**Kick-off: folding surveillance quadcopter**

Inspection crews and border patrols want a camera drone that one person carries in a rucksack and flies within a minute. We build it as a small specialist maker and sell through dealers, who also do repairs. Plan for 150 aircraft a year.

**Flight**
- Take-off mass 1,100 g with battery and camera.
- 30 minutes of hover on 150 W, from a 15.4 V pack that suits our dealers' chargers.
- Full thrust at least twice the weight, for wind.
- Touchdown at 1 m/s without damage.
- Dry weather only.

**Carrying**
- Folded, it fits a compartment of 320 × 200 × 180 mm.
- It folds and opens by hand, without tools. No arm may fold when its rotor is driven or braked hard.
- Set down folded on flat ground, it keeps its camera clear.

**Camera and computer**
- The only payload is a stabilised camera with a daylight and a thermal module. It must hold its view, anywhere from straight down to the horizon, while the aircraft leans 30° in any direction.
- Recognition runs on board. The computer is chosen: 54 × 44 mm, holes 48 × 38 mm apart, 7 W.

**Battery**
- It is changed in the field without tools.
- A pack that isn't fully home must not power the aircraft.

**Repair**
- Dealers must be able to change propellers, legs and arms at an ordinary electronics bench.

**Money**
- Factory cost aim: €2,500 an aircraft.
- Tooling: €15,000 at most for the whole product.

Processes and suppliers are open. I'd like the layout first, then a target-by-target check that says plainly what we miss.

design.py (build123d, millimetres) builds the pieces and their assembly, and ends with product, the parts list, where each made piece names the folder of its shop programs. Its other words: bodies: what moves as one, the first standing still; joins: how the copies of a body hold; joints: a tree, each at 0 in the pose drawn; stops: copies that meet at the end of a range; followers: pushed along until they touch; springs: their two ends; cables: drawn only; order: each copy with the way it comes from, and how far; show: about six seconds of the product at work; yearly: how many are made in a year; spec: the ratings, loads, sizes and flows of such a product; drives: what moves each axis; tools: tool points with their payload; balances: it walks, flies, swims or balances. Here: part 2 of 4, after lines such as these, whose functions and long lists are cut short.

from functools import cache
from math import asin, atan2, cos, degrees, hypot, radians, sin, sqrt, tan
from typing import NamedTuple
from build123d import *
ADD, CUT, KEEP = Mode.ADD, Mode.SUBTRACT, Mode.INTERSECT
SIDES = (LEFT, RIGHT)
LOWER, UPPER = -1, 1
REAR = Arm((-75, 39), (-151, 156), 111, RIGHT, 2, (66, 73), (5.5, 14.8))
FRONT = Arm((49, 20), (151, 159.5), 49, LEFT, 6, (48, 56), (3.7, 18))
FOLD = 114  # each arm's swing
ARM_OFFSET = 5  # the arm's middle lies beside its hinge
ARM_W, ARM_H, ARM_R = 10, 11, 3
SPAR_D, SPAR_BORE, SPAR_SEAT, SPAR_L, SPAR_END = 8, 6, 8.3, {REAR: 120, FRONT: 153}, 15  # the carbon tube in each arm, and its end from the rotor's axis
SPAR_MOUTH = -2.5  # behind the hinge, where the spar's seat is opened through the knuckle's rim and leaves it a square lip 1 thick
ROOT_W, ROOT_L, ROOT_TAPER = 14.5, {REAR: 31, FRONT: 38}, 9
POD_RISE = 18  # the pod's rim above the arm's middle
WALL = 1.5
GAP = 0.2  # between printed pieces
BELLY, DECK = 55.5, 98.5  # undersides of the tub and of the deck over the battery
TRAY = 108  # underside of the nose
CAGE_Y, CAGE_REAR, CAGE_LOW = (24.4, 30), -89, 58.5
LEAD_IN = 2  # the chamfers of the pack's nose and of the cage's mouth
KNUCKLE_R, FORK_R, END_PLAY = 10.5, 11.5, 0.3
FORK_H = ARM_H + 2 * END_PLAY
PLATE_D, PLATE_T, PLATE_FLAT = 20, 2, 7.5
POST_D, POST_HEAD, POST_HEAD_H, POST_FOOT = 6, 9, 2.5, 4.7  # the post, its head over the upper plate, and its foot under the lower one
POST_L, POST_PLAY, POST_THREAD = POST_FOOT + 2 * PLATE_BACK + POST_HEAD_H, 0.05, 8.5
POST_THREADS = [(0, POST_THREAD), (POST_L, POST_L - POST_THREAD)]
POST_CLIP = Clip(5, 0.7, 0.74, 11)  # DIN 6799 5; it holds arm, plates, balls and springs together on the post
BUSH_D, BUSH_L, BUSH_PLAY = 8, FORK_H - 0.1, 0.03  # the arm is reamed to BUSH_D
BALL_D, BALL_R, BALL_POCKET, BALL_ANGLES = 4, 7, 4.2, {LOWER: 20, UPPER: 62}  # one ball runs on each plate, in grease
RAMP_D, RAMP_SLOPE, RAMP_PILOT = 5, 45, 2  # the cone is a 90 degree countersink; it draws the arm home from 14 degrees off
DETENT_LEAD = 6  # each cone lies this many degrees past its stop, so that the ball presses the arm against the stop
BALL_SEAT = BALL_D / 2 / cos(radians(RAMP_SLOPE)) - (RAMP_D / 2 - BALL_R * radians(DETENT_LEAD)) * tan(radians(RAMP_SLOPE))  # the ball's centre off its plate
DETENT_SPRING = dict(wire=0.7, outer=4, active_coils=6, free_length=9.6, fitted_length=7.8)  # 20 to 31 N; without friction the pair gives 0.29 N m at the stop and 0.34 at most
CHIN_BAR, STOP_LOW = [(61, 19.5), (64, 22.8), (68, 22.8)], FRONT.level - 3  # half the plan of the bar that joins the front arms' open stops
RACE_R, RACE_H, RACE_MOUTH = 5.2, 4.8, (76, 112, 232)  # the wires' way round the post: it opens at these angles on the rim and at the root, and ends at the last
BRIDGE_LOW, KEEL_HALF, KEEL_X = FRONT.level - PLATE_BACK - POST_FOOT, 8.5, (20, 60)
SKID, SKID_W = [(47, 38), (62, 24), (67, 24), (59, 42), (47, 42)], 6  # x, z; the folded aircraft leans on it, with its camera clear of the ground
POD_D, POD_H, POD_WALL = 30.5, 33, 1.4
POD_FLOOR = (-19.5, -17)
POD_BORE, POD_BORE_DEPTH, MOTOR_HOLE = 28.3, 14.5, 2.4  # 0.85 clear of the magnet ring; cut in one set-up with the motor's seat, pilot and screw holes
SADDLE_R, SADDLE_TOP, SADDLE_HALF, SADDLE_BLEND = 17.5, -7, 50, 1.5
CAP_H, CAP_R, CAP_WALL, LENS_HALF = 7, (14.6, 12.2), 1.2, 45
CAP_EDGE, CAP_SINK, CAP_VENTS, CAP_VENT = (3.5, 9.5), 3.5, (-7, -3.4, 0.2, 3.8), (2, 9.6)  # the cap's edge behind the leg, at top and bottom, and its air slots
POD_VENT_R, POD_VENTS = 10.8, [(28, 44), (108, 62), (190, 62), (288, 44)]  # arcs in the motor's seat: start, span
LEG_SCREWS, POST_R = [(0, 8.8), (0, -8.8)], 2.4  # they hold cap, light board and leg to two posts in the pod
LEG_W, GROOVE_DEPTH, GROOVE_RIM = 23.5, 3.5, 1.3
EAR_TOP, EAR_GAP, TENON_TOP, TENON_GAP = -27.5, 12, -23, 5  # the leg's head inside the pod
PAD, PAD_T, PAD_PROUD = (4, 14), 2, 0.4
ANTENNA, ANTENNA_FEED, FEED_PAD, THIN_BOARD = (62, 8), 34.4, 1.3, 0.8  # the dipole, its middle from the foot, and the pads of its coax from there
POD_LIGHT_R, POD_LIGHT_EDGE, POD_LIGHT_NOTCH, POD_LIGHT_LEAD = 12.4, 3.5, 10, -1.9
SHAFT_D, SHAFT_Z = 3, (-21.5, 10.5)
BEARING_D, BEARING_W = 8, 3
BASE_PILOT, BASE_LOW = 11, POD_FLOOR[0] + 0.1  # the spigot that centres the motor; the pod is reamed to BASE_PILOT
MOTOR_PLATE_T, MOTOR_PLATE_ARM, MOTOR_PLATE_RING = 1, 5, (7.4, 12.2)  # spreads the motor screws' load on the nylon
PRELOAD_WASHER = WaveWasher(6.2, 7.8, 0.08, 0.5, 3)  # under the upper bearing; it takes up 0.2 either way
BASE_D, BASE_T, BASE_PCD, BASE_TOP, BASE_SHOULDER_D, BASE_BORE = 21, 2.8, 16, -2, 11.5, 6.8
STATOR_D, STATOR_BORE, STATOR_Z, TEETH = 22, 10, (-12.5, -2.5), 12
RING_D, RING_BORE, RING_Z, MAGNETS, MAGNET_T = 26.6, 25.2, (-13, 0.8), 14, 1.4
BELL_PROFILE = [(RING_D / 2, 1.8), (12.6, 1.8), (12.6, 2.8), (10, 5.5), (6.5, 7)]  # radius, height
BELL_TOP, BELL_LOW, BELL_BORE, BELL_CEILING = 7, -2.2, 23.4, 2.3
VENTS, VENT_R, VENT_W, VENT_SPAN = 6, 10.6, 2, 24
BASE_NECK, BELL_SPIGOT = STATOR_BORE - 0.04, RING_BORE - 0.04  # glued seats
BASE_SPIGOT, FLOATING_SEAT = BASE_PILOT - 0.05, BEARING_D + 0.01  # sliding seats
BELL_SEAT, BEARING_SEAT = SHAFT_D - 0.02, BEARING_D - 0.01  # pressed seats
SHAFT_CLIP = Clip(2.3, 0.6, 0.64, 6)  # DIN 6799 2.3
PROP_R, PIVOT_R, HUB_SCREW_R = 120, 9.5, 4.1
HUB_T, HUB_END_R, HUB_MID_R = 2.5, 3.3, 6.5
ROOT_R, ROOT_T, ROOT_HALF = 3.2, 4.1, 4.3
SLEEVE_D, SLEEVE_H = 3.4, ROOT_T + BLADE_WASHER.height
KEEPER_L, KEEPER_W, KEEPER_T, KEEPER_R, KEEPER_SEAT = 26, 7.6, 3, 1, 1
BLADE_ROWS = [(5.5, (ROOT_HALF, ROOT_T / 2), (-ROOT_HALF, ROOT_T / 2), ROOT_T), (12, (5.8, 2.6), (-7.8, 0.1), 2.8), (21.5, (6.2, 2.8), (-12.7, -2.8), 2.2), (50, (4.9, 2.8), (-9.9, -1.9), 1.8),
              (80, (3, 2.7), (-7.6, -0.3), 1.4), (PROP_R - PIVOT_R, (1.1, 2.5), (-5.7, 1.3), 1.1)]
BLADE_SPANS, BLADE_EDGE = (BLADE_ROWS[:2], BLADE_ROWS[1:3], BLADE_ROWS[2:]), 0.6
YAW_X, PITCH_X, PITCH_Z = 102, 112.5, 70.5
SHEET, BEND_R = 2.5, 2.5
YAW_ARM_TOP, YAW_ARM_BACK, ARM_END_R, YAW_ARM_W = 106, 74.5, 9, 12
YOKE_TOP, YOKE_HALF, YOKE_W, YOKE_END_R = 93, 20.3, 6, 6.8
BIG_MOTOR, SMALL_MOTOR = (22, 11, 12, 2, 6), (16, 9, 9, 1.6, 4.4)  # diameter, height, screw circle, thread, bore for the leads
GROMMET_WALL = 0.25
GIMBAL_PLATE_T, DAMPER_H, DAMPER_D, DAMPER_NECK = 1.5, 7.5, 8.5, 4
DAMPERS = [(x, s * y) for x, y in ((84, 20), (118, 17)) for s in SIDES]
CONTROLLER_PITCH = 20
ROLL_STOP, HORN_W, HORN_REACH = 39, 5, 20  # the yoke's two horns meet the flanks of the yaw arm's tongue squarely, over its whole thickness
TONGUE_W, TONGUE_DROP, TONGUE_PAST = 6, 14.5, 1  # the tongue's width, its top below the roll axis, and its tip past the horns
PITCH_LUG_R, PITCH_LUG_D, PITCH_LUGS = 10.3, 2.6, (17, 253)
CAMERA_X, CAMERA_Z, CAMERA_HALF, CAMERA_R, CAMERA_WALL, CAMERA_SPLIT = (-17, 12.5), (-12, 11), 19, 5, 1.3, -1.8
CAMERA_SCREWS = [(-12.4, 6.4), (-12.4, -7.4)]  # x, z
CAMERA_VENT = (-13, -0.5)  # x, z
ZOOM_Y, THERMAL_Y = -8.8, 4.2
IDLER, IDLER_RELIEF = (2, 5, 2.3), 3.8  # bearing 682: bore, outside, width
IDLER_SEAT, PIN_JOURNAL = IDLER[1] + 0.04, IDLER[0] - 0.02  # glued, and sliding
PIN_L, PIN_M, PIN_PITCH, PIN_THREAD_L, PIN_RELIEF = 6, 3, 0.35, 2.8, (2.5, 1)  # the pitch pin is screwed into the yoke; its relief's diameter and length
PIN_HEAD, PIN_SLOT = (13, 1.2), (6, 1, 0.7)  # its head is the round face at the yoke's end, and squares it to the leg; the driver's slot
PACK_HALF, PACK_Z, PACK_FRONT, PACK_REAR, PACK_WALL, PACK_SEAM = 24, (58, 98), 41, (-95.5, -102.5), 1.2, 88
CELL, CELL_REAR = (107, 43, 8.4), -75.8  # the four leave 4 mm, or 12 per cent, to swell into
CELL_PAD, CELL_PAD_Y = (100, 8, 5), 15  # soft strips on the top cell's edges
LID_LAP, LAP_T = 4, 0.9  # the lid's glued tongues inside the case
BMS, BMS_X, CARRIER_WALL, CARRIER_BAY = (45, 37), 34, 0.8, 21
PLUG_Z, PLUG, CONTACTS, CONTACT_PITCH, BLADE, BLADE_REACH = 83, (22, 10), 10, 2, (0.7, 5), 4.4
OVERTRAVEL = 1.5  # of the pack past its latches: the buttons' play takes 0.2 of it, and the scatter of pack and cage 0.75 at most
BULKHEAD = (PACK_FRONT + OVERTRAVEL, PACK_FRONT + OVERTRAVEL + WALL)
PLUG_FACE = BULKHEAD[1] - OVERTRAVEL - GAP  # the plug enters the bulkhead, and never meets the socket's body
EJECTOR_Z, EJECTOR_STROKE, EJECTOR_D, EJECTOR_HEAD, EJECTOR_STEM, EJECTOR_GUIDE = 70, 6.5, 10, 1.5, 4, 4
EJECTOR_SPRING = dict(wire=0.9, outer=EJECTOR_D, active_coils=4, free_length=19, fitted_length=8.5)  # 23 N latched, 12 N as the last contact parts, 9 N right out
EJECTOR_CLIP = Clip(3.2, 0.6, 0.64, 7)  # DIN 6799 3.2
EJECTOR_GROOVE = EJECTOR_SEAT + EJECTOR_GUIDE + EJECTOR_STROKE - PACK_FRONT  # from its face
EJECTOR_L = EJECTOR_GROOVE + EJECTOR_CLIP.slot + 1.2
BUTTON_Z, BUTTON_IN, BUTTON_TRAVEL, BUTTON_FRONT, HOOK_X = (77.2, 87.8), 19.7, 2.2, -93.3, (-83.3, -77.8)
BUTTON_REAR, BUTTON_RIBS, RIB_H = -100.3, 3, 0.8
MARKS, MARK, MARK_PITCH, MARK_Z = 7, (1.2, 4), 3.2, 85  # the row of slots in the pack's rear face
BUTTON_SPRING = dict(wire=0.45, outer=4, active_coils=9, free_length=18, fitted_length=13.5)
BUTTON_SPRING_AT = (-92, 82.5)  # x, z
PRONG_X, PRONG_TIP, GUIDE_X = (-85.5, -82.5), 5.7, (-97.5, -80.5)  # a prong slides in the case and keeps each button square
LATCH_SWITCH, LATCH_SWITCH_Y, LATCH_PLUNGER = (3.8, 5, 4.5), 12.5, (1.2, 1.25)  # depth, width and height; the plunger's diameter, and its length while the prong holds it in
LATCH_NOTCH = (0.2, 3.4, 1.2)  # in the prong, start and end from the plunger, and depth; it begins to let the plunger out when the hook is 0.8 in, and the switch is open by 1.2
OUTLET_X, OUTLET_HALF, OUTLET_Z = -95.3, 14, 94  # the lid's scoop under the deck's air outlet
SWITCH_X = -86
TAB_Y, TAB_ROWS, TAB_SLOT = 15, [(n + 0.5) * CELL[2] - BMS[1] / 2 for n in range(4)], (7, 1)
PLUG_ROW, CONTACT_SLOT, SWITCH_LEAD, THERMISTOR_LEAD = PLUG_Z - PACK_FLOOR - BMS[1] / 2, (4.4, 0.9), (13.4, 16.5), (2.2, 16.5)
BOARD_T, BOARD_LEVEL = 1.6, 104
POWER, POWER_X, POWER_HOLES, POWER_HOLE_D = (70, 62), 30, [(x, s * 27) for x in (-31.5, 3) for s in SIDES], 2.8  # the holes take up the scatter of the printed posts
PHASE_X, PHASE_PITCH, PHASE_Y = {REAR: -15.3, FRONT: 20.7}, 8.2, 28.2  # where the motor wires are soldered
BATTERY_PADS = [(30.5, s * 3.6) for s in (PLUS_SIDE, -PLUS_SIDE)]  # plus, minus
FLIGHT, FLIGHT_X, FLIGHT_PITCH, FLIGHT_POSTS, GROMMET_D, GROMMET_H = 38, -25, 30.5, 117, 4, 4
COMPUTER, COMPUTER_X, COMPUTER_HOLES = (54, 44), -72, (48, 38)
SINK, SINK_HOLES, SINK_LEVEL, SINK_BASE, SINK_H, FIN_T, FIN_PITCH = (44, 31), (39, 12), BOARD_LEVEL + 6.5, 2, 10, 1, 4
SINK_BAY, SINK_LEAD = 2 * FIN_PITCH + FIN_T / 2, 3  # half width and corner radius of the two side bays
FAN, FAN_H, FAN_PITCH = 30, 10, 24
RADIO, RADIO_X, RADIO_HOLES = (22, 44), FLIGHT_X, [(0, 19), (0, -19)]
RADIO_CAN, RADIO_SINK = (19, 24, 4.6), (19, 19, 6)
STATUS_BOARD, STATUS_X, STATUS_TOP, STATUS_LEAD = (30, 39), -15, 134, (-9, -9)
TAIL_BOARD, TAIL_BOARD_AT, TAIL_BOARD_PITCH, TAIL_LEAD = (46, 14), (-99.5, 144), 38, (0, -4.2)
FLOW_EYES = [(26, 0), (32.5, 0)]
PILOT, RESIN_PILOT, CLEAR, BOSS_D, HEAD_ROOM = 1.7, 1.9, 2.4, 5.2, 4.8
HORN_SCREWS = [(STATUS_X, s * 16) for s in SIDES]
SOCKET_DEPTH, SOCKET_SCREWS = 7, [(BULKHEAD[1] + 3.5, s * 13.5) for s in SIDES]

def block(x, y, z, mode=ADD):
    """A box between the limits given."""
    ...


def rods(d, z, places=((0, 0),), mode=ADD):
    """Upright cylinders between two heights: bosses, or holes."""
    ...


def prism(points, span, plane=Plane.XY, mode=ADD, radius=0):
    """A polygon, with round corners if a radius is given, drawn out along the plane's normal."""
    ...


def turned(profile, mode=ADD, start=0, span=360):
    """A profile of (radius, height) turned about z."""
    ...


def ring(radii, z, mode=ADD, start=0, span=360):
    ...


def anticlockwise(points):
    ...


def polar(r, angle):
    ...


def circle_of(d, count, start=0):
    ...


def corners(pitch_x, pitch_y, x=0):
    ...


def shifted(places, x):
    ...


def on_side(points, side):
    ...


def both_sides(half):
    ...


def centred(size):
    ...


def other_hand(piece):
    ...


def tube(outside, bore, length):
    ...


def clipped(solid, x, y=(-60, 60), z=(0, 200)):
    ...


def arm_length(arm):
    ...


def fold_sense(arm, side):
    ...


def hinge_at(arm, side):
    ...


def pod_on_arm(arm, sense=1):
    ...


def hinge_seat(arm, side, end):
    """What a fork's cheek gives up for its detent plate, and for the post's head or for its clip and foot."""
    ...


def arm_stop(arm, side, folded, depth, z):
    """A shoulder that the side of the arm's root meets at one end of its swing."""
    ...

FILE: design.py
def make_hinge_bridge():
    """The front forks' lower cheeks, joined by the keel, whose wings stop the folded arms."""
    hinges = [(FRONT.hinge[0], s * FRONT.hinge[1]) for s in SIDES]
    seat = FRONT.level - FORK_H / 2
    with BuildPart() as part:
        with BuildSketch(Plane.XY.offset(BRIDGE_LOW)):
            with Locations((FRONT.hinge[0], 0)):
                SlotCenterToCenter(2 * FRONT.hinge[1], 2 * FORK_R - 0.6, rotation=90)
        extrude(amount=seat - BRIDGE_LOW)
        chamfer(part.edges().group_by(Axis.Z)[0], 2.5)
        prism(both_sides([(KEEL_X[0], KEEL_HALF), (KEEL_X[1], KEEL_HALF)]), (BRIDGE_LOW + 2, BELLY), radius=3)
        add([arm_stop(FRONT, s, True, 14, (STOP_LOW, BELLY)) for s in SIDES])
        prism(SKID, centred(SKID_W), Plane.XZ, radius=1.5)
        prism(both_sides([(KEEL_X[0] + WALL, KEEL_HALF - WALL), (KEEL_X[1] - WALL, KEEL_HALF - WALL)]), (seat - 1.5, BELLY), mode=CUT, radius=1.5)
        block((FRONT.hinge[0] - 5, FRONT.hinge[0] + 5), centred(2 * KEEL_HALF + 2), (FRONT.level - 3, BELLY), CUT)
        add([hinge_seat(FRONT, s, LOWER) for s in SIDES], mode=CUT)
        rods(5, (BRIDGE_LOW, seat), FLOW_EYES, CUT)
    return part.part


# Arms, pods and legs
def knee_room(arm, width):
    """What the pod gives up for the leg, whose upper face it bears on."""
    low = -POD_H - CAP_H - 1
    prism([(0, low), (leg_face(arm, 1, low), low), (leg_face(arm, 1, EAR_TOP + GAP), EAR_TOP + GAP), (0, EAR_TOP + GAP)], centred(width), Plane.XZ, CUT)


def pod(arm):
    outer, inner, low = POD_D / 2, POD_D / 2 - POD_WALL, -POD_H
    with BuildPart() as part:
        turned([(inner + 0.5, low - CAP_H), (SADDLE_R, low - CAP_H), (SADDLE_R, SADDLE_TOP - 0.8), (SADDLE_R - 0.8, SADDLE_TOP), (inner + 0.5, SADDLE_TOP)], ADD, -SADDLE_HALF, 2 * SADDLE_HALF)
        knee_room(arm, POD_D)
        turned([(inner, 0), (outer - 0.4, 0), (outer, -0.4), (outer, low + 0.4), (outer - 0.4, low), (inner, low)])
        knee_room(arm, LEG_W + 2 * GAP)
        rods(POD_BORE, (-POD_BORE_DEPTH, 0), mode=CUT)
        # Motor seat with its air slots, and the posts that the leg is screwed to and leans on
        ring((BASE_PILOT / 2, inner + 0.5), POD_FLOOR)
        rods(MOTOR_HOLE, POD_FLOOR, circle_of(BASE_PCD, 4, 45), CUT)
        for start, span in POD_VENTS:
            ring((POD_VENT_R, inner - GAP), POD_FLOOR, CUT, start, span)
        for x, y in LEG_SCREWS:
            with BuildSketch(Plane.XY.offset(EAR_TOP)):
                with Locations(Pos(x, y) * Rot(0, 0, degrees(atan2(y, x)))):
                    Circle(POST_R)
                    Rectangle(inner + 0.4 - hypot(x, y), 2 * POST_R, align=(Align.MIN, Align.CENTER))
                    Circle(PILOT / 2, mode=CUT)
            extrude(amount=POD_FLOOR[0] - EAR_TOP)
    return part.part


def arm_section(x, width, height, radius, y=-ARM_OFFSET):
    with BuildSketch(Plane.YZ.offset(x)) as outline:
        with Locations((y, 0)):
            RectangleRounded(width, height, radius)
    return outline.sketch


@cache
def folding_arm(arm):
    """The arm that folds anticlockwise, about its hinge; +x runs toward the pod."""
    length, root, half = arm_length(arm), ROOT_L[arm], ARM_H / 2
    root_y = -ARM_OFFSET - ARM_W / 2 + ROOT_W / 2
    with BuildPart() as part:
        rods(2 * KNUCKLE_R, (-half, half))
        extrude(arm_section(0, ROOT_W, ARM_H, ARM_R, root_y), root)
        loft([arm_section(root, ROOT_W, ARM_H, ARM_R, root_y), arm_section(root + ROOT_TAPER, ARM_W, ARM_H, ARM_R)])
        extrude(arm_section(root + ROOT_TAPER, ARM_W, ARM_H, ARM_R), length - root - ROOT_TAPER - SADDLE_R - 2)
        loft([arm_section(length - SADDLE_R - 2, ARM_W, ARM_H, ARM_R), arm_section(length - POD_D / 2 + 0.6, ARM_W + 2.5, ARM_H + 3, ARM_R + 1)])
        add(pod_on_arm(arm) * pod(arm))
        on_saddle = lambda point: abs(hypot(point.X - length, point.Y + ARM_OFFSET) - SADDLE_R) < 0.01
        fillet([e for e in part.edges(Select.NEW) if on_saddle(e @ 0.5)], SADDLE_BLEND)
        # The spar's seat, open behind the hinge, the wires' hole into the pod and their mouth round the post
        with Locations(Plane.YZ):
            rods(SPAR_SEAT, (-KNUCKLE_R, length - SPAR_END), [(-ARM_OFFSET, 0)], CUT)
            rods(SPAR_BORE, (length - SPAR_END, length - POD_VENT_R + 1), [(-ARM_OFFSET, 0)], CUT)
        block((-KNUCKLE_R, SPAR_MOUTH), (-KNUCKLE_R, -ARM_OFFSET), centred(SPAR_SEAT), CUT)
        rim, root, last = RACE_MOUTH
        ring((RACE_R, KNUCKLE_R + 1), centred(RACE_H), CUT, root, last - root)
        prism([polar(RACE_R, root), polar(KNUCKLE_R + 1, rim), polar(KNUCKLE_R + 2, root)], centred(RACE_H), mode=CUT)
        # Bush seat and detent pockets
        turned([(0, -half), (BUSH_D / 2 + 0.3, -half), (BUSH_D / 2, 0.3 - half), (BUSH_D / 2, half), (0, half)], CUT)
        for end, angle in BALL_ANGLES.items():
            rods(BALL_POCKET, (end * half, -end * (spring_foot() + DETENT_SPRING["fitted_length"])), [polar(BALL_R, angle)], CUT)
    return part.part


def spar_at(arm, side):
    """On the spar's inner end, with z along it."""
    return hinge_at(arm, side) * Pos(arm_length(arm) - SPAR_END - SPAR_L[arm], -fold_sense(arm, side) * ARM_OFFSET) * Rot(0, 90, 0)


def spring_foot():
    """Where the detent spring's end coil meets the ball, from the arm's middle."""
    bore = DETENT_SPRING["outer"] - 2 * DETENT_SPRING["wire"]
    return BALL_SEAT - FORK_H / 2 + sqrt(BALL_D**2 - bore**2) / 2


def make_right_rear_arm():
    return folding_arm(REAR)


def make_left_rear_arm():
    return other_hand(folding_arm(REAR))


def make_left_front_arm():
    return folding_arm(FRONT)


def make_right_front_arm():
    return other_hand(folding_arm(FRONT))


def leg_face(arm, face, z):
    """How far the leg's lower (0) or upper (1) face lies from the rotor's axis at a height below the pod's rim."""
    floor = -arm.level - POD_RISE
    return arm.foot[face] + (arm.knee[face] - arm.foot[face]) * (z - floor) / (-POD_H - floor)


def leg_axis(arm):
    """At the middle of the foot, with z up along the leg."""
    floor = -arm.level - POD_RISE
    return Pos(sum(arm.foot) / 2, 0, floor) * Rot(0, degrees(atan2(sum(arm.knee) / 2 - sum(arm.foot) / 2, -POD_H - floor)), 0)


def leg(arm):
    floor, groove_top, heel = -arm.level - POD_RISE, -POD_H - 0.5, arm.knee[0]
    sole, plug = floor + PAD_PROUD, POD_D - 2 * (POD_WALL + GAP)
    with BuildPart() as part:
        # The head that fills the pod: two ears for the screws, and a forked tenon that leans on their posts
        rods(plug, (-POD_H, TENON_TOP))
        block((-plug, -POST_R - GAP), centred(plug), (-POD_H, TENON_TOP), CUT)
        block((-plug, POST_R + 0.1), centred(plug), (EAR_TOP, TENON_TOP), CUT)
        block((0, plug), centred(TENON_GAP), (EAR_TOP, TENON_TOP), CUT)
        prism(both_sides([(-plug, EAR_GAP / 2), (heel, EAR_GAP / 2)]), (-POD_H, TENON_TOP), mode=CUT, radius=3)
        rods(CLEAR, (-POD_H, EAR_TOP), LEG_SCREWS, CUT)
        prism([*[(leg_face(arm, f, z), z) for f, z in ((0, -POD_H), (0, sole), (1, sole), (1, EAR_TOP))], (heel, EAR_TOP)], centred(LEG_W), Plane.XZ)
        slope = hypot(1, (arm.foot[1] - arm.knee[1]) / (-POD_H - floor))
        groove = [(leg_face(arm, f, z) + (1 - 2 * f) * GROOVE_RIM * slope, z) for f, z in ((0, sole + 2.6), (1, sole + 2.6), (1, groove_top), (0, groove_top))]
        for side in SIDES:
            prism(groove, (side * (LEG_W / 2 - GROOVE_DEPTH), side * LEG_W), Plane.XZ, CUT)
        # The foot pad's recess
        with Locations((sum(arm.foot) / 2 - 0.8, 0)):
            block(centred(PAD[0] + 0.1), centred(PAD[1] + 0.1), (floor, floor + PAD_T), CUT)
        if arm is REAR:  # the antenna's slot and its lead's way
            with Locations(leg_axis(arm)):
                block(centred(THIN_BOARD + 0.4), centred(ANTENNA[1] + 0.4), (0, ANTENNA_FEED + ANTENNA[0] / 2), CUT)
                rods(3.4, (0, 122), mode=CUT)
    return part.part


def make_rear_leg():
    return leg(REAR)


def make_front_leg():
    return leg(FRONT)


def make_foot_pad():
    with BuildPart() as part:
        block(centred(PAD[0]), centred(PAD[1]), (0, PAD_T))
    return part.part


def cap_wall(z, inside):
    return CAP_R[0] + (CAP_R[1] - CAP_R[0]) * (-POD_H - z) / CAP_H - inside * CAP_WALL, z


def lens_sector(grow, mode):
    low = -POD_H - CAP_H + CAP_WALL
    turned([cap_wall(-POD_H, 1 + 9 * grow), cap_wall(low, 1 + 9 * grow), cap_wall(low, -9 * grow), cap_wall(-POD_H, -9 * grow)], mode, 180 - LENS_HALF - 5 * grow, 2 * LENS_HALF + 10 * grow)


def make_pod_cap():
    top, low = -POD_H, -POD_H - CAP_H
    with BuildPart() as part:
        turned([(0, low), cap_wall(low, 0), cap_wall(top, 0), cap_wall(top, 1), cap_wall(low + CAP_WALL, 1), (0, low + CAP_WALL)])
        lens_sector(0.05, CUT)
        # Screw posts, the motor's air inlets, and the edge that clears the leg
        rods(BOSS_D - 0.6, (low + 0.5, top - THIN_BOARD), LEG_SCREWS)
        rods(HEAD_ROOM + 1.8, (low + 0.5, low + CAP_SINK + CAP_WALL), LEG_SCREWS)
        rods(HEAD_ROOM, (low, low + CAP_SINK), LEG_SCREWS, CUT)
        rods(CLEAR, (low, top), LEG_SCREWS, CUT)
        with BuildSketch(Plane.XY.offset(low)), Locations(*[(x, 0) for x in CAP_VENTS]):
            SlotOverall(CAP_VENT[1], CAP_VENT[0], rotation=90)
        extrude(amount=CAP_WALL, mode=CUT)
        prism([(CAP_EDGE[0], top), (CAP_EDGE[1], low), (POD_D, low), (POD_D, top)], centred(POD_D), Plane.XZ, CUT)
    return part.part


def make_pod_lens():
    with BuildPart() as part:
        lens_sector(0, ADD)
    return part.part


# Hinges
def make_hinge_post():
    with BuildPart() as part:
        rods(POST_D - POST_PLAY, (0, POST_L))
        rods(POST_HEAD - POST_PLAY, (POST_L - POST_HEAD_H, POST_L))
        chamfer(part.edges().group_by(Axis.Z)[0] + part.edges().group_by(Axis.Z)[-1], 0.3)
        ring((POST_CLIP.groove / 2, POST_D), (POST_FOOT - POST_CLIP.slot, POST_FOOT), CUT)
        rods(2.5, (0, POST_L), mode=CUT)
        for z in POST_THREADS:
            rods(3, z, mode=CUT)
    return part.part


def make_hinge_bush():
    with BuildPart() as part:
        rods(BUSH_D - BUSH_PLAY, (0, BUSH_L))
        chamfer(part.edges().filter_by(GeomType.CIRCLE).sort_by(Axis.Z)[-1], 0.3)
        rods(POST_D, (0, BUSH_L), mode=CUT)
    return part.part


def detent_holes():
    return [polar(BALL_R, s * (FOLD / 2 + DETENT_LEAD)) for s in SIDES]

def make_detent_plate():
    with BuildPart() as part:
        rods(PLATE_D, (0, PLATE_T))
        block((-PLATE_D, -PLATE_FLAT), centred(PLATE_D), (0, PLATE_T), CUT)
        rods(POST_D + 0.1, (0, PLATE_T), mode=CUT)
        rods(RAMP_PILOT, (0, PLATE_T), detent_holes(), CUT)
        with Locations(*[(x, y, PLATE_T) for x, y in detent_holes()]):
            Cone(0, RAMP_D / 2, RAMP_D / 2 * tan(radians(RAMP_SLOPE)), align=(Align.CENTER, Align.CENTER, Align.MAX), mode=CUT)
    return part.part


def coil(spring):
    return tube(spring["outer"], spring["outer"] - 2 * spring["wire"], spring["fitted_length"])


def make_detent_spring():
    return coil(DETENT_SPRING)


def make_ball():
    with BuildPart() as part:
        Sphere(BALL_D / 2)
    return part.part


# Motors
def make_motor_base():
    flange, bore, seat, floating = POD_FLOOR[1], BASE_BORE / 2, BEARING_SEAT / 2, FLOATING_SEAT / 2
    neck, spigot, ledge = BASE_NECK / 2, BASE_SPIGOT / 2, BASE_TOP - BEARING_W - PRELOAD_WASHER.height
    with BuildPart() as part:
        turned([(seat + 0.2, BASE_LOW), (spigot - 0.3, BASE_LOW), (spigot, BASE_LOW + 0.3), (spigot, flange), (BASE_D / 2, flange), (BASE_D / 2, flange + BASE_T), (BASE_SHOULDER_D / 2, flange + BASE_T),
                (BASE_SHOULDER_D / 2, STATOR_Z[0]), (neck, STATOR_Z[0]), (neck, BASE_TOP - 0.3), (neck - 0.3, BASE_TOP), (floating + 0.2, BASE_TOP), (floating, BASE_TOP - 0.2), (floating, ledge), (bore, ledge),
                (bore, BASE_LOW + BEARING_W), (seat, BASE_LOW + BEARING_W), (seat, BASE_LOW + 0.2)])
        rods(2, (flange, flange + BASE_T), circle_of(BASE_PCD, 4, 45), CUT)
    return part.part


def make_motor_plate():
    with BuildPart() as part:
        with BuildSketch():
            Circle(MOTOR_PLATE_RING[1] / 2)
            for angle in (45, 135):
                SlotCenterToCenter(BASE_PCD, MOTOR_PLATE_ARM, rotation=angle)
        extrude(amount=MOTOR_PLATE_T)
        rods(MOTOR_PLATE_RING[0], (0, MOTOR_PLATE_T), mode=CUT)
        rods(2.2, (0, MOTOR_PLATE_T), circle_of(BASE_PCD, 4, 45), CUT)
    return part.part


def make_stator():
    low, high = STATOR_Z
    with BuildPart() as part:
        ring((STATOR_BORE / 2, 6.3), STATOR_Z)
        for k in range(TEETH):
            ring((STATOR_D / 2 - 0.8, STATOR_D / 2), STATOR_Z, ADD, k * 360 / TEETH - 12, 24)
        with PolarLocations(0, TEETH):
            block((6, 10.5), (-0.8, 0.8), STATOR_Z)
            block((6.6, 9.9), (-1.6, 1.6), (low - 1.3, high + 1.3))
    return part.part


def make_magnet_ring():
    with BuildPart() as part:
        ring((RING_BORE / 2, RING_D / 2), RING_Z)
        for k in range(MAGNETS):
            ring((RING_BORE / 2 - MAGNET_T, RING_BORE / 2 + 0.1), STATOR_Z, ADD, k * 360 / MAGNETS, 21)
    return part.part


def make_motor_bell():
    spigot = BELL_SPIGOT / 2
    with BuildPart() as part:
        turned([(BELL_SEAT / 2, BELL_CEILING), (BELL_BORE / 2, BELL_CEILING), (BELL_BORE / 2, BELL_LOW), (spigot - 0.3, BELL_LOW), (spigot, BELL_LOW + 0.3), (spigot, RING_Z[1]),
                (RING_D / 2, RING_Z[1]), *BELL_PROFILE, (BELL_SEAT / 2, BELL_TOP)])
        with BuildSketch(Plane.XY.offset(BELL_CEILING)):
            for k in range(VENTS):
                with BuildLine(mode=Mode.PRIVATE) as middle:
                    CenterArc((0, 0), VENT_R, k * 360 / VENTS - VENT_SPAN / 2, VENT_SPAN)
                SlotArc(middle.wire(), VENT_W)
        extrude(amount=BELL_TOP, mode=CUT)
        rods(2, (BELL_CEILING, BELL_TOP), circle_of(2 * HUB_SCREW_R, 2), CUT)
    return part.part


def make_motor_shaft():
    with BuildPart() as part:
        rods(SHAFT_D, SHAFT_Z)
        chamfer(part.edges().filter_by(GeomType.CIRCLE), 0.3)
        ring((SHAFT_CLIP.groove / 2, SHAFT_D), (BASE_LOW - SHAFT_CLIP.slot, BASE_LOW), CUT)
    return part.part


def make_shaft_spacer():
    return tube(4.2, SHAFT_D + 0.1, BELL_CEILING - BASE_TOP)


def e_clip(clip):
    mouth = 0.41 * clip.groove
    with BuildPart() as part:
        ring((clip.groove / 2, clip.outside / 2), (0, clip.thickness))
        prism(both_sides([(0, mouth), (clip.outside, 1.8 * mouth)]), (0, clip.thickness), mode=CUT)
    return part.part


def wave_washer(washer):
    swing = (washer.height - washer.thickness) / 2
    rims = [Edge.make_spline([(*polar(d / 2, a), swing + swing * cos(radians(washer.waves * a))) for a in range(0, 360, 10)], periodic=True) for d in (washer.bore, washer.outside)]
    with BuildPart() as part:
        extrude(Face.make_surface_from_curves(*rims), washer.thickness, dir=(0, 0, 1))
    return part.part


def bearing_rings(bore, outside, width):
    """A shielded ball bearing's inner ring, and its outer ring with the shields."""
    land, race = bore / 2 + 0.65, outside / 2
    with BuildPart() as outer:
        turned([(land + 0.05, 0.3), (race - 0.55, 0.3), (race - 0.55, 0), (race, 0), (race, width), (race - 0.55, width), (race - 0.55, width - 0.3), (land + 0.05, width - 0.3)])
    return tube(2 * land, bore, width), outer.part


# Propellers
def hub_outline():
    """The two tangent points of the upper edge's +x half, from the +x end: on the end's arc, on the middle's arc, and so on by symmetry."""
    lean = degrees(asin((HUB_MID_R - HUB_END_R) / PIVOT_R))
    end, mid = polar(HUB_END_R, 90 - lean), polar(HUB_MID_R, 90 - lean)
    return (PIVOT_R + end[0], end[1]), mid


def make_hub_plate():
    (ex, ey), (mx, my) = hub_outline()
    with BuildPart() as part:
        with BuildSketch():
            with BuildLine():
                for s in SIDES:
                    ThreePointArc((s * ex, -s * ey), (s * (PIVOT_R + HUB_END_R), 0), (s * ex, s * ey))
                    Line((s * ex, s * ey), (s * mx, s * my))
                    ThreePointArc((s * mx, s * my), (0, s * HUB_MID_R), (-s * mx, s * my))
                    Line((-s * mx, s * my), (-s * ex, s * ey))
            make_face()
        extrude(amount=HUB_T)
        rods(SHAFT_D + 0.1, (0, HUB_T), mode=CUT)
        rods(2.2, (0, HUB_T), circle_of(2 * HUB_SCREW_R, 2), CUT)
        rods(2, (0, HUB_T), circle_of(2 * PIVOT_R, 2), CUT)
    return part.part


def make_pivot_sleeve():
    return tube(SLEEVE_D, 2.1, SLEEVE_H)


def make_hub_keeper():
    with BuildPart() as part:
        with BuildSketch():
            SlotOverall(KEEPER_L, KEEPER_W)
        extrude(amount=KEEPER_T)
        fillet(part.edges().group_by(Axis.Z)[-1], KEEPER_R)
        rods(2.2, (0, KEEPER_T), circle_of(2 * PIVOT_R, 2), CUT)
        rods(4, (KEEPER_SEAT, KEEPER_T), circle_of(2 * PIVOT_R, 2), CUT)
    return part.part


def aerofoil(x, lead, trail, thickness):
    """A blade section with a narrow land at both edges, or the root's full rectangle; the leading edge lies at -y."""
    nose, tail = Vector(x, -lead[0], lead[1]), Vector(x, -trail[0], trail[1])
    edge = ROOT_T if thickness == ROOT_T else BLADE_EDGE
    land, swell, camber = Vector(0, 0, edge / 2), thickness - edge, max(0.75, 1 - thickness / 7.2)
    skins = [Edge.make_bezier(nose + land * s, *[nose + (tail - nose) * along + land * s + Vector(0, 0, lift * swell * share) for along, lift in ((0.04, 1.5), (0.5, 1.1))], tail + land * s)
             for s, share in ((1, camber), (-1, camber - 1))]
    return Wire([skins[0], Edge.make_line(tail + land, tail - land), skins[1], Edge.make_line(nose - land, nose + land)])


@cache
def make_clockwise_blade():
    """About its pivot, with the tip at +x."""
    with BuildPart() as part:
        for span in BLADE_SPANS:
            add(Solid.make_loft([aerofoil(*row) for row in span]))
        with BuildSketch(Plane.XY.offset(ROOT_T / 2)) as root:
            Circle(ROOT_R)
            Polygon((0, ROOT_R - 0.2), (0, 0.2 - ROOT_R), (BLADE_ROWS[0][0], -ROOT_HALF), (BLADE_ROWS[0][0], ROOT_HALF), align=None)
        extrude(root.sketch, ROOT_T / 2, both=True)
        rods(SLEEVE_D + 0.2, (0, ROOT_T), mode=CUT)
    return part.part


def make_anticlockwise_blade():
    return other_hand(make_clockwise_blade())


# Gimbal
def bolt_circle(motor):
    return circle_of(motor[2], 3, 60)


def gimbal_stator(motor):
    d, h, _, thread, bore = motor
    with BuildPart() as part:
        ring((bore / 2 + 0.6, d / 2), (0, h / 2 - 0.15))
        rods(thread, (0, 3.5), bolt_circle(motor), CUT)
    return part.part


def gimbal_rotor(motor):
    d, h, _, thread, bore = motor
    with BuildPart() as part:
        ring((bore / 2, d / 2), (h / 2 + 0.15, h))
        ring((bore / 2, bore / 2 + 0.57), (0.5, h))
        rods(thread, (h - 3.5, h), bolt_circle(motor), CUT)
    return part.part


GIMBAL_PLATE_LEVEL = TRAY + WALL + DAMPER_H
YAW_MOTOR_AT = Pos(YAW_X, 0, GIMBAL_PLATE_LEVEL) * Rot(180, 0, 0)
ROLL_MOTOR_AT = Pos(YAW_ARM_BACK + SHEET, 0, PITCH_Z) * Rot(0, 90, 0)
PITCH_MOTOR_AT = Pos(PITCH_X, YOKE_HALF, PITCH_Z) * Rot(90, 0, 0)
CAMERA_AT = Pos(PITCH_X, 0, PITCH_Z)
YOKE_BACK = YAW_ARM_BACK + SHEET + BIG_MOTOR[1]
TONGUE_TIP = YOKE_BACK + SHEET + TONGUE_PAST
PIN_AT = CAMERA_AT * Pos(0, -YOKE_HALF - SHEET, 0) * Rot(90, 0, 0)


def make_gimbal_plate():
    """About the yaw axis."""
    lobes = shifted(DAMPERS, -YAW_X)
    with BuildPart() as part:
        with BuildSketch():
            RectangleRounded(CONTROLLER_PITCH + 7, CONTROLLER_PITCH + 7, 3)
            for x, y in lobes:
                SlotCenterPoint((x * 0.7, y * 0.7), (x, y), 9)
        extrude(amount=GIMBAL_PLATE_T)
        rods(DAMPER_NECK, (0, GIMBAL_PLATE_T), lobes, CUT)
        rods(BIG_MOTOR[4], (0, GIMBAL_PLATE_T), mode=CUT)
        rods(2.2, (0, GIMBAL_PLATE_T), bolt_circle(BIG_MOTOR) + corners(CONTROLLER_PITCH, CONTROLLER_PITCH), CUT)
    return part.part


def make_damper():
    neck, top = DAMPER_NECK / 2, DAMPER_H + GIMBAL_PLATE_T
    with BuildPart() as part:
        turned([(0.9, -WALL - 1.2), (2.4, -WALL - 1.2), (3, -WALL), (neck, -WALL), (neck, 0), (3.2, 0), (DAMPER_D / 2, 2.5), (DAMPER_D / 2, DAMPER_H - 2.5), (3.2, DAMPER_H),
                (neck, DAMPER_H), (neck, top), (3, top), (2.4, top + 1.2), (0.9, top + 1.2)])
    return part.part


def grommet(motor, length):
    hole = motor[4] / 2
    with BuildPart() as part:
        ring((hole - GROMMET_WALL, hole + 0.1), (-length, 0))
        ring((hole - GROMMET_WALL, hole + 0.5), (0, 0.3))
    return part.part


def elbow(at, width):
    """A right-angle bend about the z of its place, in that place's first quadrant."""
    with BuildPart() as part:
        ring((BEND_R, BEND_R + SHEET), centred(width), ADD, 0, 90)
    return at * part.part


def motor_flange(at, z, motor, radius):
    with BuildPart() as part:
        rods(2 * radius, z)
    with BuildPart() as holes:
        rods(motor[4], z)
        rods(motor[3] + 0.2, z, bolt_circle(motor))
    return at * part.part, at * holes.part


def make_yaw_arm():
    outer, tongue = BEND_R + SHEET, PITCH_Z - TONGUE_DROP
    flanges = [motor_flange(YAW_MOTOR_AT, (BIG_MOTOR[1], BIG_MOTOR[1] + SHEET), BIG_MOTOR, ARM_END_R), motor_flange(ROLL_MOTOR_AT, (-SHEET, 0), BIG_MOTOR, ARM_END_R)]
    with BuildPart() as part:
        block((YAW_ARM_BACK + outer, YAW_X), centred(YAW_ARM_W), (YAW_ARM_TOP - SHEET, YAW_ARM_TOP))
        block((YAW_ARM_BACK, YAW_ARM_BACK + SHEET), centred(YAW_ARM_W), (PITCH_Z, YAW_ARM_TOP - outer))
        add(elbow(Pos(YAW_ARM_BACK + outer, 0, YAW_ARM_TOP - outer) * Rot(90, 0, 90), YAW_ARM_W))
        add([disc for disc, _ in flanges])
        # The roll stop's tongue, bent forward under the roll motor
        block((YAW_ARM_BACK, YAW_ARM_BACK + SHEET), centred(TONGUE_W), (tongue + BEND_R, PITCH_Z))
        add(elbow(Pos(YAW_ARM_BACK + outer, 0, tongue + BEND_R) * Rot(90, 0, 180), TONGUE_W))
        block((YAW_ARM_BACK + outer, TONGUE_TIP), centred(TONGUE_W), (tongue - SHEET, tongue))
        add([holes for _, holes in flanges], mode=CUT)
    return part.part


def roll_horns():
    """About the roll axis, with +x pointing down."""
    with BuildSketch() as horns:
        for side in SIDES:
            with Locations(Rot(0, 0, side * ROLL_STOP) * Pos(HORN_REACH / 2, side * (TONGUE_W + HORN_W) / 2)):
                RectangleRounded(HORN_REACH, HORN_W, 1)
    return horns.sketch


def make_roll_yoke():
    outer, top = BEND_R + SHEET, (YOKE_TOP - SHEET, YOKE_TOP)
    flanges = [motor_flange(ROLL_MOTOR_AT, (BIG_MOTOR[1], BIG_MOTOR[1] + SHEET), BIG_MOTOR, ARM_END_R), motor_flange(PITCH_MOTOR_AT, (-SHEET, 0), SMALL_MOTOR, YOKE_END_R)]
    across = (PITCH_X - YOKE_W / 2, PITCH_X + YOKE_W / 2)
    with BuildPart() as part:
        block(across, centred(2 * (YOKE_HALF - BEND_R)), top)
        for side in SIDES:
            add(elbow(Pos(PITCH_X, side * (YOKE_HALF - BEND_R), YOKE_TOP - outer) * Rot(0, 0, side * 90) * Rot(90, 0, 0), YOKE_W))
            block(across, (side * YOKE_HALF, side * (YOKE_HALF + SHEET)), (PITCH_Z, YOKE_TOP - outer))
        with Locations(PITCH_MOTOR_AT):
            rods(2 * YOKE_END_R, (2 * YOKE_HALF, 2 * YOKE_HALF + SHEET))
            rods(PIN_M, (2 * YOKE_HALF, 2 * YOKE_HALF + SHEET), mode=CUT)
        # The tail to the roll motor
        block((YOKE_BACK + outer, PITCH_X), centred(YAW_ARM_W), top)
        add(elbow(Pos(YOKE_BACK + outer, 0, YOKE_TOP - outer) * Rot(90, 0, 90), YAW_ARM_W))
        block((YOKE_BACK, YOKE_BACK + SHEET), centred(YAW_ARM_W), (PITCH_Z, YOKE_TOP - outer))
        add([disc for disc, _ in flanges])
        extrude(ROLL_MOTOR_AT * Pos(0, 0, BIG_MOTOR[1]) * roll_horns(), SHEET)
        add([holes for _, holes in flanges], mode=CUT)
    return part.part


def make_pitch_pin():
    """A shoulder pin, about the face that bears on the yoke; its journal points to -z."""
    head, crest, relief, journal = PIN_HEAD[0] / 2, PIN_M / 2, PIN_RELIEF[0] / 2, PIN_JOURNAL / 2
    with BuildPart() as part:
        turned([(0, -PIN_L), (journal - 0.3, -PIN_L), (journal, 0.3 - PIN_L), (journal, -PIN_THREAD_L), (crest - 0.3, -PIN_THREAD_L), (crest, 0.3 - PIN_THREAD_L), (crest, -PIN_RELIEF[1]),
                (relief, -PIN_RELIEF[1]), (relief, 0), (head, 0), (head, PIN_HEAD[1] - 0.3), (head - 0.3, PIN_HEAD[1]), (0, PIN_HEAD[1])])
        with BuildSketch(Plane.XY.offset(PIN_HEAD[1])):
            SlotOverall(*PIN_SLOT[:2])
        extrude(amount=-PIN_SLOT[2], mode=CUT)
    return part.part


@cache
def camera_shell():
    """About the pitch axis. Sketches lie on Plane.XZ, whose normal is -y."""
    well = YOKE_HALF - SMALL_MOTOR[1]
    outline = lambda inset: [(x + i * inset, z + j * inset) for (x, i), (z, j) in zip(((CAMERA_X[0], 1), (CAMERA_X[1], -1), (CAMERA_X[1], -1), (CAMERA_X[0], 1)),
                                                                                     ((CAMERA_Z[0], 1), (CAMERA_Z[0], 1), (CAMERA_Z[1], -1), (CAMERA_Z[1], -1)))]
    with BuildPart() as part:
        prism(outline(0), centred(2 * CAMERA_HALF), Plane.XZ, radius=CAMERA_R)
        fillet(part.edges().group_by(Axis.Y)[0] + part.edges().group_by(Axis.Y)[-1], 1.5)
        prism(outline(CAMERA_WALL), centred(2 * (CAMERA_HALF - CAMERA_WALL)), Plane.XZ, CUT, CAMERA_R - CAMERA_WALL)
        with Locations(Plane.XZ):  # pitch stops, motor well, bearing seat and screw bosses
            rods(PITCH_LUG_D, (0.5 - YOKE_HALF - SHEET, 0.5 - CAMERA_HALF), [polar(PITCH_LUG_R, a) for a in PITCH_LUGS])
            rods(SMALL_MOTOR[0] + 3.2, (0.5 - CAMERA_HALF, CAMERA_WALL - well))
            rods(8, (CAMERA_HALF - 3.5, CAMERA_HALF - 0.5))
            rods(7.6, centred(2 * CAMERA_HALF - 2.2), CAMERA_SCREWS)
            rods(SMALL_MOTOR[0] + 1, (-CAMERA_HALF, -well), mode=CUT)
            rods(SMALL_MOTOR[3] + 0.2, (-CAMERA_HALF, 0), bolt_circle(SMALL_MOTOR), CUT)
            rods(SMALL_MOTOR[4], (-CAMERA_HALF, 0), mode=CUT)
            rods(IDLER_RELIEF, (0, CAMERA_HALF), mode=CUT)
            rods(IDLER_SEAT, (CAMERA_HALF - IDLER[2], CAMERA_HALF), mode=CUT)
            rods(HEAD_ROOM, (-CAMERA_HALF, -CAMERA_SPLIT - 3), CAMERA_SCREWS, CUT)
            rods(CLEAR, (-CAMERA_HALF, -CAMERA_SPLIT), CAMERA_SCREWS, CUT)
            rods(PILOT, (-CAMERA_SPLIT, 7.5 - CAMERA_SPLIT), CAMERA_SCREWS, CUT)
        with Locations(Plane.XZ):
            rods(2, (CAMERA_HALF - 2, CAMERA_HALF), [CAMERA_VENT], CUT)
        with Locations(Plane.YZ):  # lens openings
            rods(10.3, (CAMERA_X[1] - 2, CAMERA_X[1]), [(ZOOM_Y, 0)], CUT)
            rods(7.3, (CAMERA_X[1] - 2, CAMERA_X[1]), [(THERMAL_Y, 0)], CUT)
    return part.part


def make_left_camera_shell():
    return clipped(camera_shell(), (-30, 30), (CAMERA_SPLIT, 30), (-30, 30))


def make_right_camera_shell():
    return clipped(camera_shell(), (-30, 30), (-30, CAMERA_SPLIT), (-30, 30))


def camera_module(depth, width, height, lens):
    """Looks along +x, with its seating face at x = 0."""
    with BuildPart() as part:
        block((-depth, 0), centred(width), centred(height))
        with Locations(Plane.YZ):
            rods(lens, (0, 1.2))
            rods(lens - 2, (0.9, 1.2), mode=CUT)
    return part.part


# Battery
def pack_form(inset):
    with BuildPart() as part:
        for z, rear in zip((PACK_Z[0] + inset, PACK_Z[1] - inset), PACK_REAR):
            half, cut = PACK_HALF - inset, 4 - inset / 2
            with BuildSketch(Plane.XY.offset(z)):
                Polygon(*anticlockwise(both_sides([(rear + inset, half - cut), (rear + inset + cut, half), (PACK_FRONT - inset, half)])), align=None)
        loft()
        chamfer(part.faces().sort_by(Axis.X)[-1].edges(), LEAD_IN - 0.6 * inset)
    return part.part


@cache
def pack_shell():
    spring_x, spring_z = BUTTON_SPRING_AT
    seat, stop, inside = BUTTON_IN - BUTTON_SPRING["fitted_length"], BUTTON_IN - BUTTON_TRAVEL, PACK_HALF - 0.5
    shelf = BUTTON_Z[0] - GAP
    with BuildPart() as part:
        add(pack_form(0))
        add(pack_form(PACK_WALL), mode=CUT)
        for side in SIDES:
            prism(on_side([(PACK_REAR[0], 13), (PACK_REAR[0], PACK_HALF - 4), (PACK_REAR[0] + 4, PACK_HALF), (CAGE_REAR + 2, PACK_HALF), (CAGE_REAR + 2, 13)], side), (PACK_Z[0] - 1, PACK_Z[0]))
        # Partition, the buttons' guide with its spring cradles, the air outlet and the board's slot
        block((CELL_REAR - 1.5, CELL_REAR - 0.3), centred(2 * inside), (PACK_Z[0] + 0.5, PACK_SEAM))
        block((BUTTON_FRONT - 1, CELL_REAR - 1), centred(2 * inside), (shelf - PACK_WALL, shelf))
        block(GUIDE_X, centred(2 * stop), (shelf - PACK_WALL, PACK_SEAM))
        block((spring_x - 2.5, spring_x + 2.5), centred(2 * stop), (PACK_SEAM, PACK_Z[1] - 0.5))
        block((PACK_REAR[1] + 1.5, OUTLET_X + PACK_WALL), centred(2 * (OUTLET_HALF + PACK_WALL)), (OUTLET_Z - PACK_WALL, PACK_Z[1] - 0.5))
        block((PACK_REAR[1] - 1, OUTLET_X), centred(2 * OUTLET_HALF), (OUTLET_Z, PACK_Z[1]), CUT)
        for side in SIDES:
            block((spring_x - 2.2, spring_x + 2.2), (side * seat, side * stop), (spring_z - 2.2, PACK_SEAM), CUT)
            block((PRONG_X[0] - GAP, PRONG_X[1] + GAP), (side * (PRONG_TIP - BUTTON_TRAVEL - 0.5), side * stop), (shelf, PACK_SEAM), CUT)
            block((PRONG_X[1], GUIDE_X[1] + GAP), [side * (LATCH_SWITCH_Y + y) for y in centred(LATCH_SWITCH[1] + GAP)], (shelf, PACK_SEAM), CUT)  # the latch switch's bay
            block((PACK_REAR[1] - 1, BUTTON_FRONT + GAP), (side * stop, side * 30), (shelf, PACK_SEAM), CUT)
            block((HOOK_X[0] - GAP, HOOK_X[1] + GAP), (side * 22, side * 30), (shelf, PACK_SEAM), CUT)
            for x in (BMS_X - 1.3, BMS_X + BOARD_T + 0.1):
                block((x, x + 1.2), (side * (CELL[1] / 2 + 0.2), side * inside), (PACK_Z[0] + 0.5, PACK_SEAM))
        # The notch that locates the plug, and the holes for the switch and its lead
        block((PACK_FRONT - 2, PACK_FRONT), centred(PLUG[0] + GAP), (PLUG_Z - PLUG[1] / 2, PACK_SEAM), CUT)
        block((GUIDE_X[1], CELL_REAR - 1.5), centred(8), (shelf - PACK_WALL, shelf), CUT)
        rods(8.1, (PACK_Z[0], PACK_Z[0] + PACK_WALL), [(SWITCH_X, 0)], CUT)
        # The row of slots in the leaning rear face
        lean = (PACK_REAR[1] - PACK_REAR[0]) / (PACK_Z[1] - PACK_Z[0])
        with Locations(Plane((PACK_REAR[0] + lean * (MARK_Z - PACK_Z[0]), 0, MARK_Z), x_dir=(0, 1, 0), z_dir=(1, 0, -lean))), GridLocations(MARK_PITCH, 0, MARKS, 1):
            Box(*MARK, 0.7, mode=CUT)
    return part.part


def make_battery_case():
    return clipped(pack_shell(), (-120, 60), z=(0, PACK_SEAM))


def make_battery_lid():
    with BuildPart() as part:
        add(clipped(pack_shell(), (-120, 60), z=(PACK_SEAM, 120)))
        for side in SIDES:  # tongues that lap the seam and close the spring cradles
            inside, along = PACK_HALF - PACK_WALL, (CELL_REAR + 1, CELL_REAR + CELL[0] - 1)
            block(along, (side * (inside - 0.1 - LAP_T), side * (inside - 0.1)), (PACK_SEAM - LID_LAP, PACK_SEAM))
            block(along, (side * (inside - 0.1 - LAP_T), side * (inside + 0.5)), (PACK_SEAM, PACK_SEAM + LID_LAP / 2))
            block((BUTTON_SPRING_AT[0] - 2, BUTTON_SPRING_AT[0] + 2), (side * 6.5, side * 17), (BUTTON_SPRING_AT[1] + 2.2, PACK_SEAM))
    return part.part


def make_battery_button():
    """The left one, about the middle of its height; only its head shows."""
    inner, z = PACK_HALF - PACK_WALL, centred(BUTTON_Z[1] - BUTTON_Z[0])
    with BuildPart() as part:
        prism([(BUTTON_REAR, BUTTON_IN), (HOOK_X[1], BUTTON_IN), (HOOK_X[1], PACK_HALF - 0.2), (HOOK_X[0] + 0.6, PACK_HALF + 2), (HOOK_X[0], PACK_HALF + 2), (HOOK_X[0], inner),
               (BUTTON_FRONT, inner), (BUTTON_FRONT, PACK_HALF + 1.4), (BUTTON_REAR, PACK_HALF - 0.6)], z)
        for k in range(BUTTON_RIBS):  # the button's front edge, past the last, is the lip that the fingers pull on
            x, y = BUTTON_REAR + k * (BUTTON_FRONT - BUTTON_REAR - 1) / BUTTON_RIBS, PACK_HALF - 0.3 + k * 1.7 / BUTTON_RIBS
            block((x, x + 1), (inner, y + RIB_H), z)
        block(PRONG_X, (PRONG_TIP, BUTTON_IN), z)
        start, end, depth = LATCH_NOTCH
        prism([(PRONG_X[1] + 0.1, LATCH_SWITCH_Y + start - 0.1), (PRONG_X[1] - depth, LATCH_SWITCH_Y + start + depth), (PRONG_X[1] - depth, LATCH_SWITCH_Y + end),
               (PRONG_X[1] + 0.1, LATCH_SWITCH_Y + end)], z, mode=CUT)
        with Locations(Plane.XZ):
            rods(2.6, (-BUTTON_IN, 2 - BUTTON_IN), [(BUTTON_SPRING_AT[0], 0)])
    return part.part


def make_button_spring():
    return coil(BUTTON_SPRING)


def slab(length, width, height, radius=0, holes=(), d=CLEAR):
    with BuildPart() as part:
        prism(corners(length, width)[:2] + corners(length, width)[:1:-1], (0, height), radius=radius)
        if holes:
            rods(d, (0, height), holes, CUT)
    return part.part


def make_cell_pad():
    return slab(*CELL_PAD)


def make_ejector():
    """Its face lies at z = 0, and its stem points to +z."""
    with BuildPart() as part:
        rods(EJECTOR_D, (0, EJECTOR_HEAD))
        rods(EJECTOR_STEM, (0, EJECTOR_L))
        chamfer(part.edges().group_by(Axis.Z)[0] + part.edges().group_by(Axis.Z)[-1], 0.3)
        ring((EJECTOR_CLIP.groove / 2, EJECTOR_STEM), (EJECTOR_GROOVE, EJECTOR_GROOVE + EJECTOR_CLIP.slot), CUT)
    return part.part


def make_ejector_spring():
    return coil(EJECTOR_SPRING)


def make_tab_carrier():
    """Stands between the cells and the board, guides the tabs and keeps the pouches off the solder; in the board's frame."""
    depth, low = BMS_X - CELL_REAR - CELL[0], -BMS[1] / 2
    with BuildPart() as part:
        block(centred(CELL[1]), (low, low + 4 * CELL[2]), (-depth, 0))
        block(centred(CARRIER_BAY), centred(BMS[1]), (CARRIER_WALL - depth, 0), CUT)
        with Locations(*[(side * TAB_Y, y) for y in TAB_ROWS for side in SIDES]):
            block(centred(TAB_SLOT[0]), centred(TAB_SLOT[1] + 0.4), (-depth, 0), CUT)
    return part.part


def contacts():
    return [CONTACT_PITCH * (k - (CONTACTS - 1) / 2) for k in range(CONTACTS)]


def make_battery_plug():
    slot, mouth = BLADE[0] / 2 + 0.03, BLADE[0] / 2 + 0.35
    with BuildPart() as part:
        with Locations((0, 0, PLUG_Z)):
            block((BMS_X + BOARD_T, PLUG_FACE), centred(PLUG[0]), centred(PLUG[1]))
        chamfer(part.faces().sort_by(Axis.X)[-1].edges(), 0.5)
        for y in contacts():
            plan = both_sides([(PLUG_FACE - BLADE_REACH - OVERTRAVEL - 0.4, slot), (PLUG_FACE - 0.8, slot), (PLUG_FACE, mouth)])
            prism([(x, y + across) for x, across in plan], [PLUG_Z + z for z in centred(BLADE[1] + 0.8)], mode=CUT)
    return part.part


def make_battery_socket():
    face, tip = BULKHEAD[1], PLUG_FACE - BLADE_REACH
    with BuildPart() as part:
        with Locations((0, 0, PLUG_Z)):
            block((face, face + SOCKET_DEPTH), centred(PLUG[0]), centred(PLUG[1]))
        block((face, face + SOCKET_DEPTH), (-16.5, 16.5), (PLUG_Z - 5, PLUG_Z - 3))  # its ears bear on the bulkhead
        for y in contacts():
            plan = both_sides([(tip, 0.1), (tip + 0.8, BLADE[0] / 2), (face, BLADE[0] / 2)])
            prism([(x, y + across) for x, across in plan], [PLUG_Z + z for z in centred(BLADE[1])])
        rods(3, (PLUG_Z - 5, PLUG_Z), SOCKET_SCREWS, CUT)  # wide, so that the socket can be set to the pack
    return part.part


def make_latch_switch():
    """Its plunger points to -x, and is drawn as the prong of a latched button holds it."""
    depth, width, height = LATCH_SWITCH
    with BuildPart() as part:
        block((-depth, 0), centred(width), (0, height))
        with Locations(Plane.YZ):
            rods(LATCH_PLUNGER[0], (-depth - LATCH_PLUNGER[1], 0.1 - depth), [(0, height / 2)])
    return part.part


def make_pack_switch():
    with BuildPart() as part:
        rods(10, (-PACK_WALL - 0.7, -PACK_WALL))
        rods(8, (-PACK_WALL, 6))
    return part.part


# Boards and units
def make_power_board():
    with BuildPart() as part:
        add(slab(*POWER, BOARD_T, 3, POWER_HOLES, POWER_HOLE_D))
        rods(3, (0, BOARD_T), BATTERY_PADS, CUT)
        with Locations(*[(x, side * PHASE_Y) for x in PHASE_X.values() for side in SIDES]), GridLocations(PHASE_PITCH, 0, 3, 1):
            rods(1.6, (0, BOARD_T), mode=CUT)
    return part.part


def make_flight_board():
    return slab(FLIGHT, FLIGHT, BOARD_T, 3, corners(FLIGHT_PITCH, FLIGHT_PITCH), GROMMET_D)


def make_battery_board():
    with BuildPart() as part:
        add(slab(*BMS, BOARD_T, 1))
        with BuildSketch():
            with Locations(*[(side * TAB_Y, y) for y in TAB_ROWS for side in SIDES]):
                SlotOverall(*TAB_SLOT)
            with Locations((0, PLUG_ROW)), GridLocations(CONTACT_PITCH, 0, CONTACTS, 1):
                SlotOverall(*CONTACT_SLOT, rotation=90)
        extrude(amount=BOARD_T, mode=CUT)
    return part.part


def make_status_light_board():
    return slab(*STATUS_BOARD, BOARD_T, 3, shifted(HORN_SCREWS, -STATUS_X))


def make_tail_light_board():
    return slab(*TAIL_BOARD, BOARD_T, 3, circle_of(TAIL_BOARD_PITCH, 2))


def make_antenna():
    return slab(*ANTENNA, THIN_BOARD, 1)


def make_pod_light_board():
    with BuildPart() as part:
        rods(2 * POD_LIGHT_R, (0, THIN_BOARD))
        block((POD_LIGHT_EDGE, 20), (-20, 20), (0, THIN_BOARD), CUT)
        prism(both_sides([(0, POD_LIGHT_NOTCH / 2), (20, POD_LIGHT_NOTCH / 2)]), (0, THIN_BOARD), mode=CUT, radius=1)  # lets the motor's air through
        rods(CLEAR, (0, THIN_BOARD), LEG_SCREWS, CUT)
    return part.part


def make_grommet():
    lip = (GROMMET_H - BOARD_T) / 2
    with BuildPart() as part:
        ring((CLEAR / 2, 2.9), (0, GROMMET_H))
        ring((GROMMET_D / 2, 3), (lip, lip + BOARD_T), CUT)
    return part.part


def make_computer():
    top = SINK_LEVEL - BOARD_LEVEL
    with BuildPart() as part:
        add(slab(*COMPUTER, BOARD_T, 2, corners(*COMPUTER_HOLES)))
        block((-16, 16), (-14, 14), (BOARD_T, top - 0.4))
        rods(4, (BOARD_T, top), corners(*SINK_HOLES))
        rods(2, (top - 4, top), corners(*SINK_HOLES), CUT)
        for side in SIDES:  # sockets for power, cameras and the serial links
            block((-16, 16), (side * 17, side * 21.5), (BOARD_T, BOARD_T + 3.5))
    return part.part


def make_thermal_pad():
    return slab(30, 26, 0.5)


def sink_slots():
    return [(k - 1.5) * FIN_PITCH for k in range(4)]

def make_heat_sink():
    half, post = SINK[1] / 2, SINK_BAY
    with BuildPart() as part:
        add(slab(*SINK, SINK_BASE, 0, corners(*SINK_HOLES), 2.2))
        block((-half, half), (-half, half), (SINK_BASE, SINK_H))
        for y in sink_slots():
            block(centred(SINK[0]), (y - (FIN_PITCH - FIN_T) / 2, y + (FIN_PITCH - FIN_T) / 2), (SINK_BASE, SINK_H), CUT)
        for side in SIDES:
            prism(on_side([(-post, post), (post, post), (post, half + 5), (-post, half + 5)], side), (SINK_BASE, SINK_H), mode=CUT, radius=SINK_LEAD)
        rods(3, (0, SINK_H), corners(FAN_PITCH, FAN_PITCH), CUT)
    return part.part


def make_fan_frame():
    with BuildPart() as part:
        add(slab(FAN, FAN, FAN_H, 3, corners(FAN_PITCH, FAN_PITCH), 3.2))
        rods(27.6, (0, FAN_H), mode=CUT)
        rods(16, (0, 1.8))
        with PolarLocations(0, 3, 90):
            block((7, 14.2), (-0.8, 0.8), (0, 1.8))
        rods(3, (1.8, 7))
    return part.part


def make_fan_rotor():
    with BuildPart() as part:
        rods(16, (2.2, FAN_H - 0.5))
        rods(3.06, (2.2, 7.1), mode=CUT)
        with PolarLocations(0, 7), Locations(Pos(10.2, 0, 5.9) * Rot(40, 0, 0)):
            Box(5.2, 7, 0.7)
    return part.part


def make_radio():
    with BuildPart() as part:
        add(slab(*RADIO, BOARD_T, 2, RADIO_HOLES))
        block(centred(RADIO_CAN[0]), centred(RADIO_CAN[1]), (BOARD_T, RADIO_CAN[2]))  # shield can
        rods(2, (BOARD_T, 2.9), [(-7, 15.5), (-7, -15.5)])  # U.FL sockets
    return part.part


def make_radio_sink():
    with BuildPart() as part:
        add(slab(*RADIO_SINK))
        with GridLocations(0, 3, 1, 6):
            block(centred(RADIO_SINK[0]), centred(2), (1.2, RADIO_SINK[2]), CUT)
    return part.part
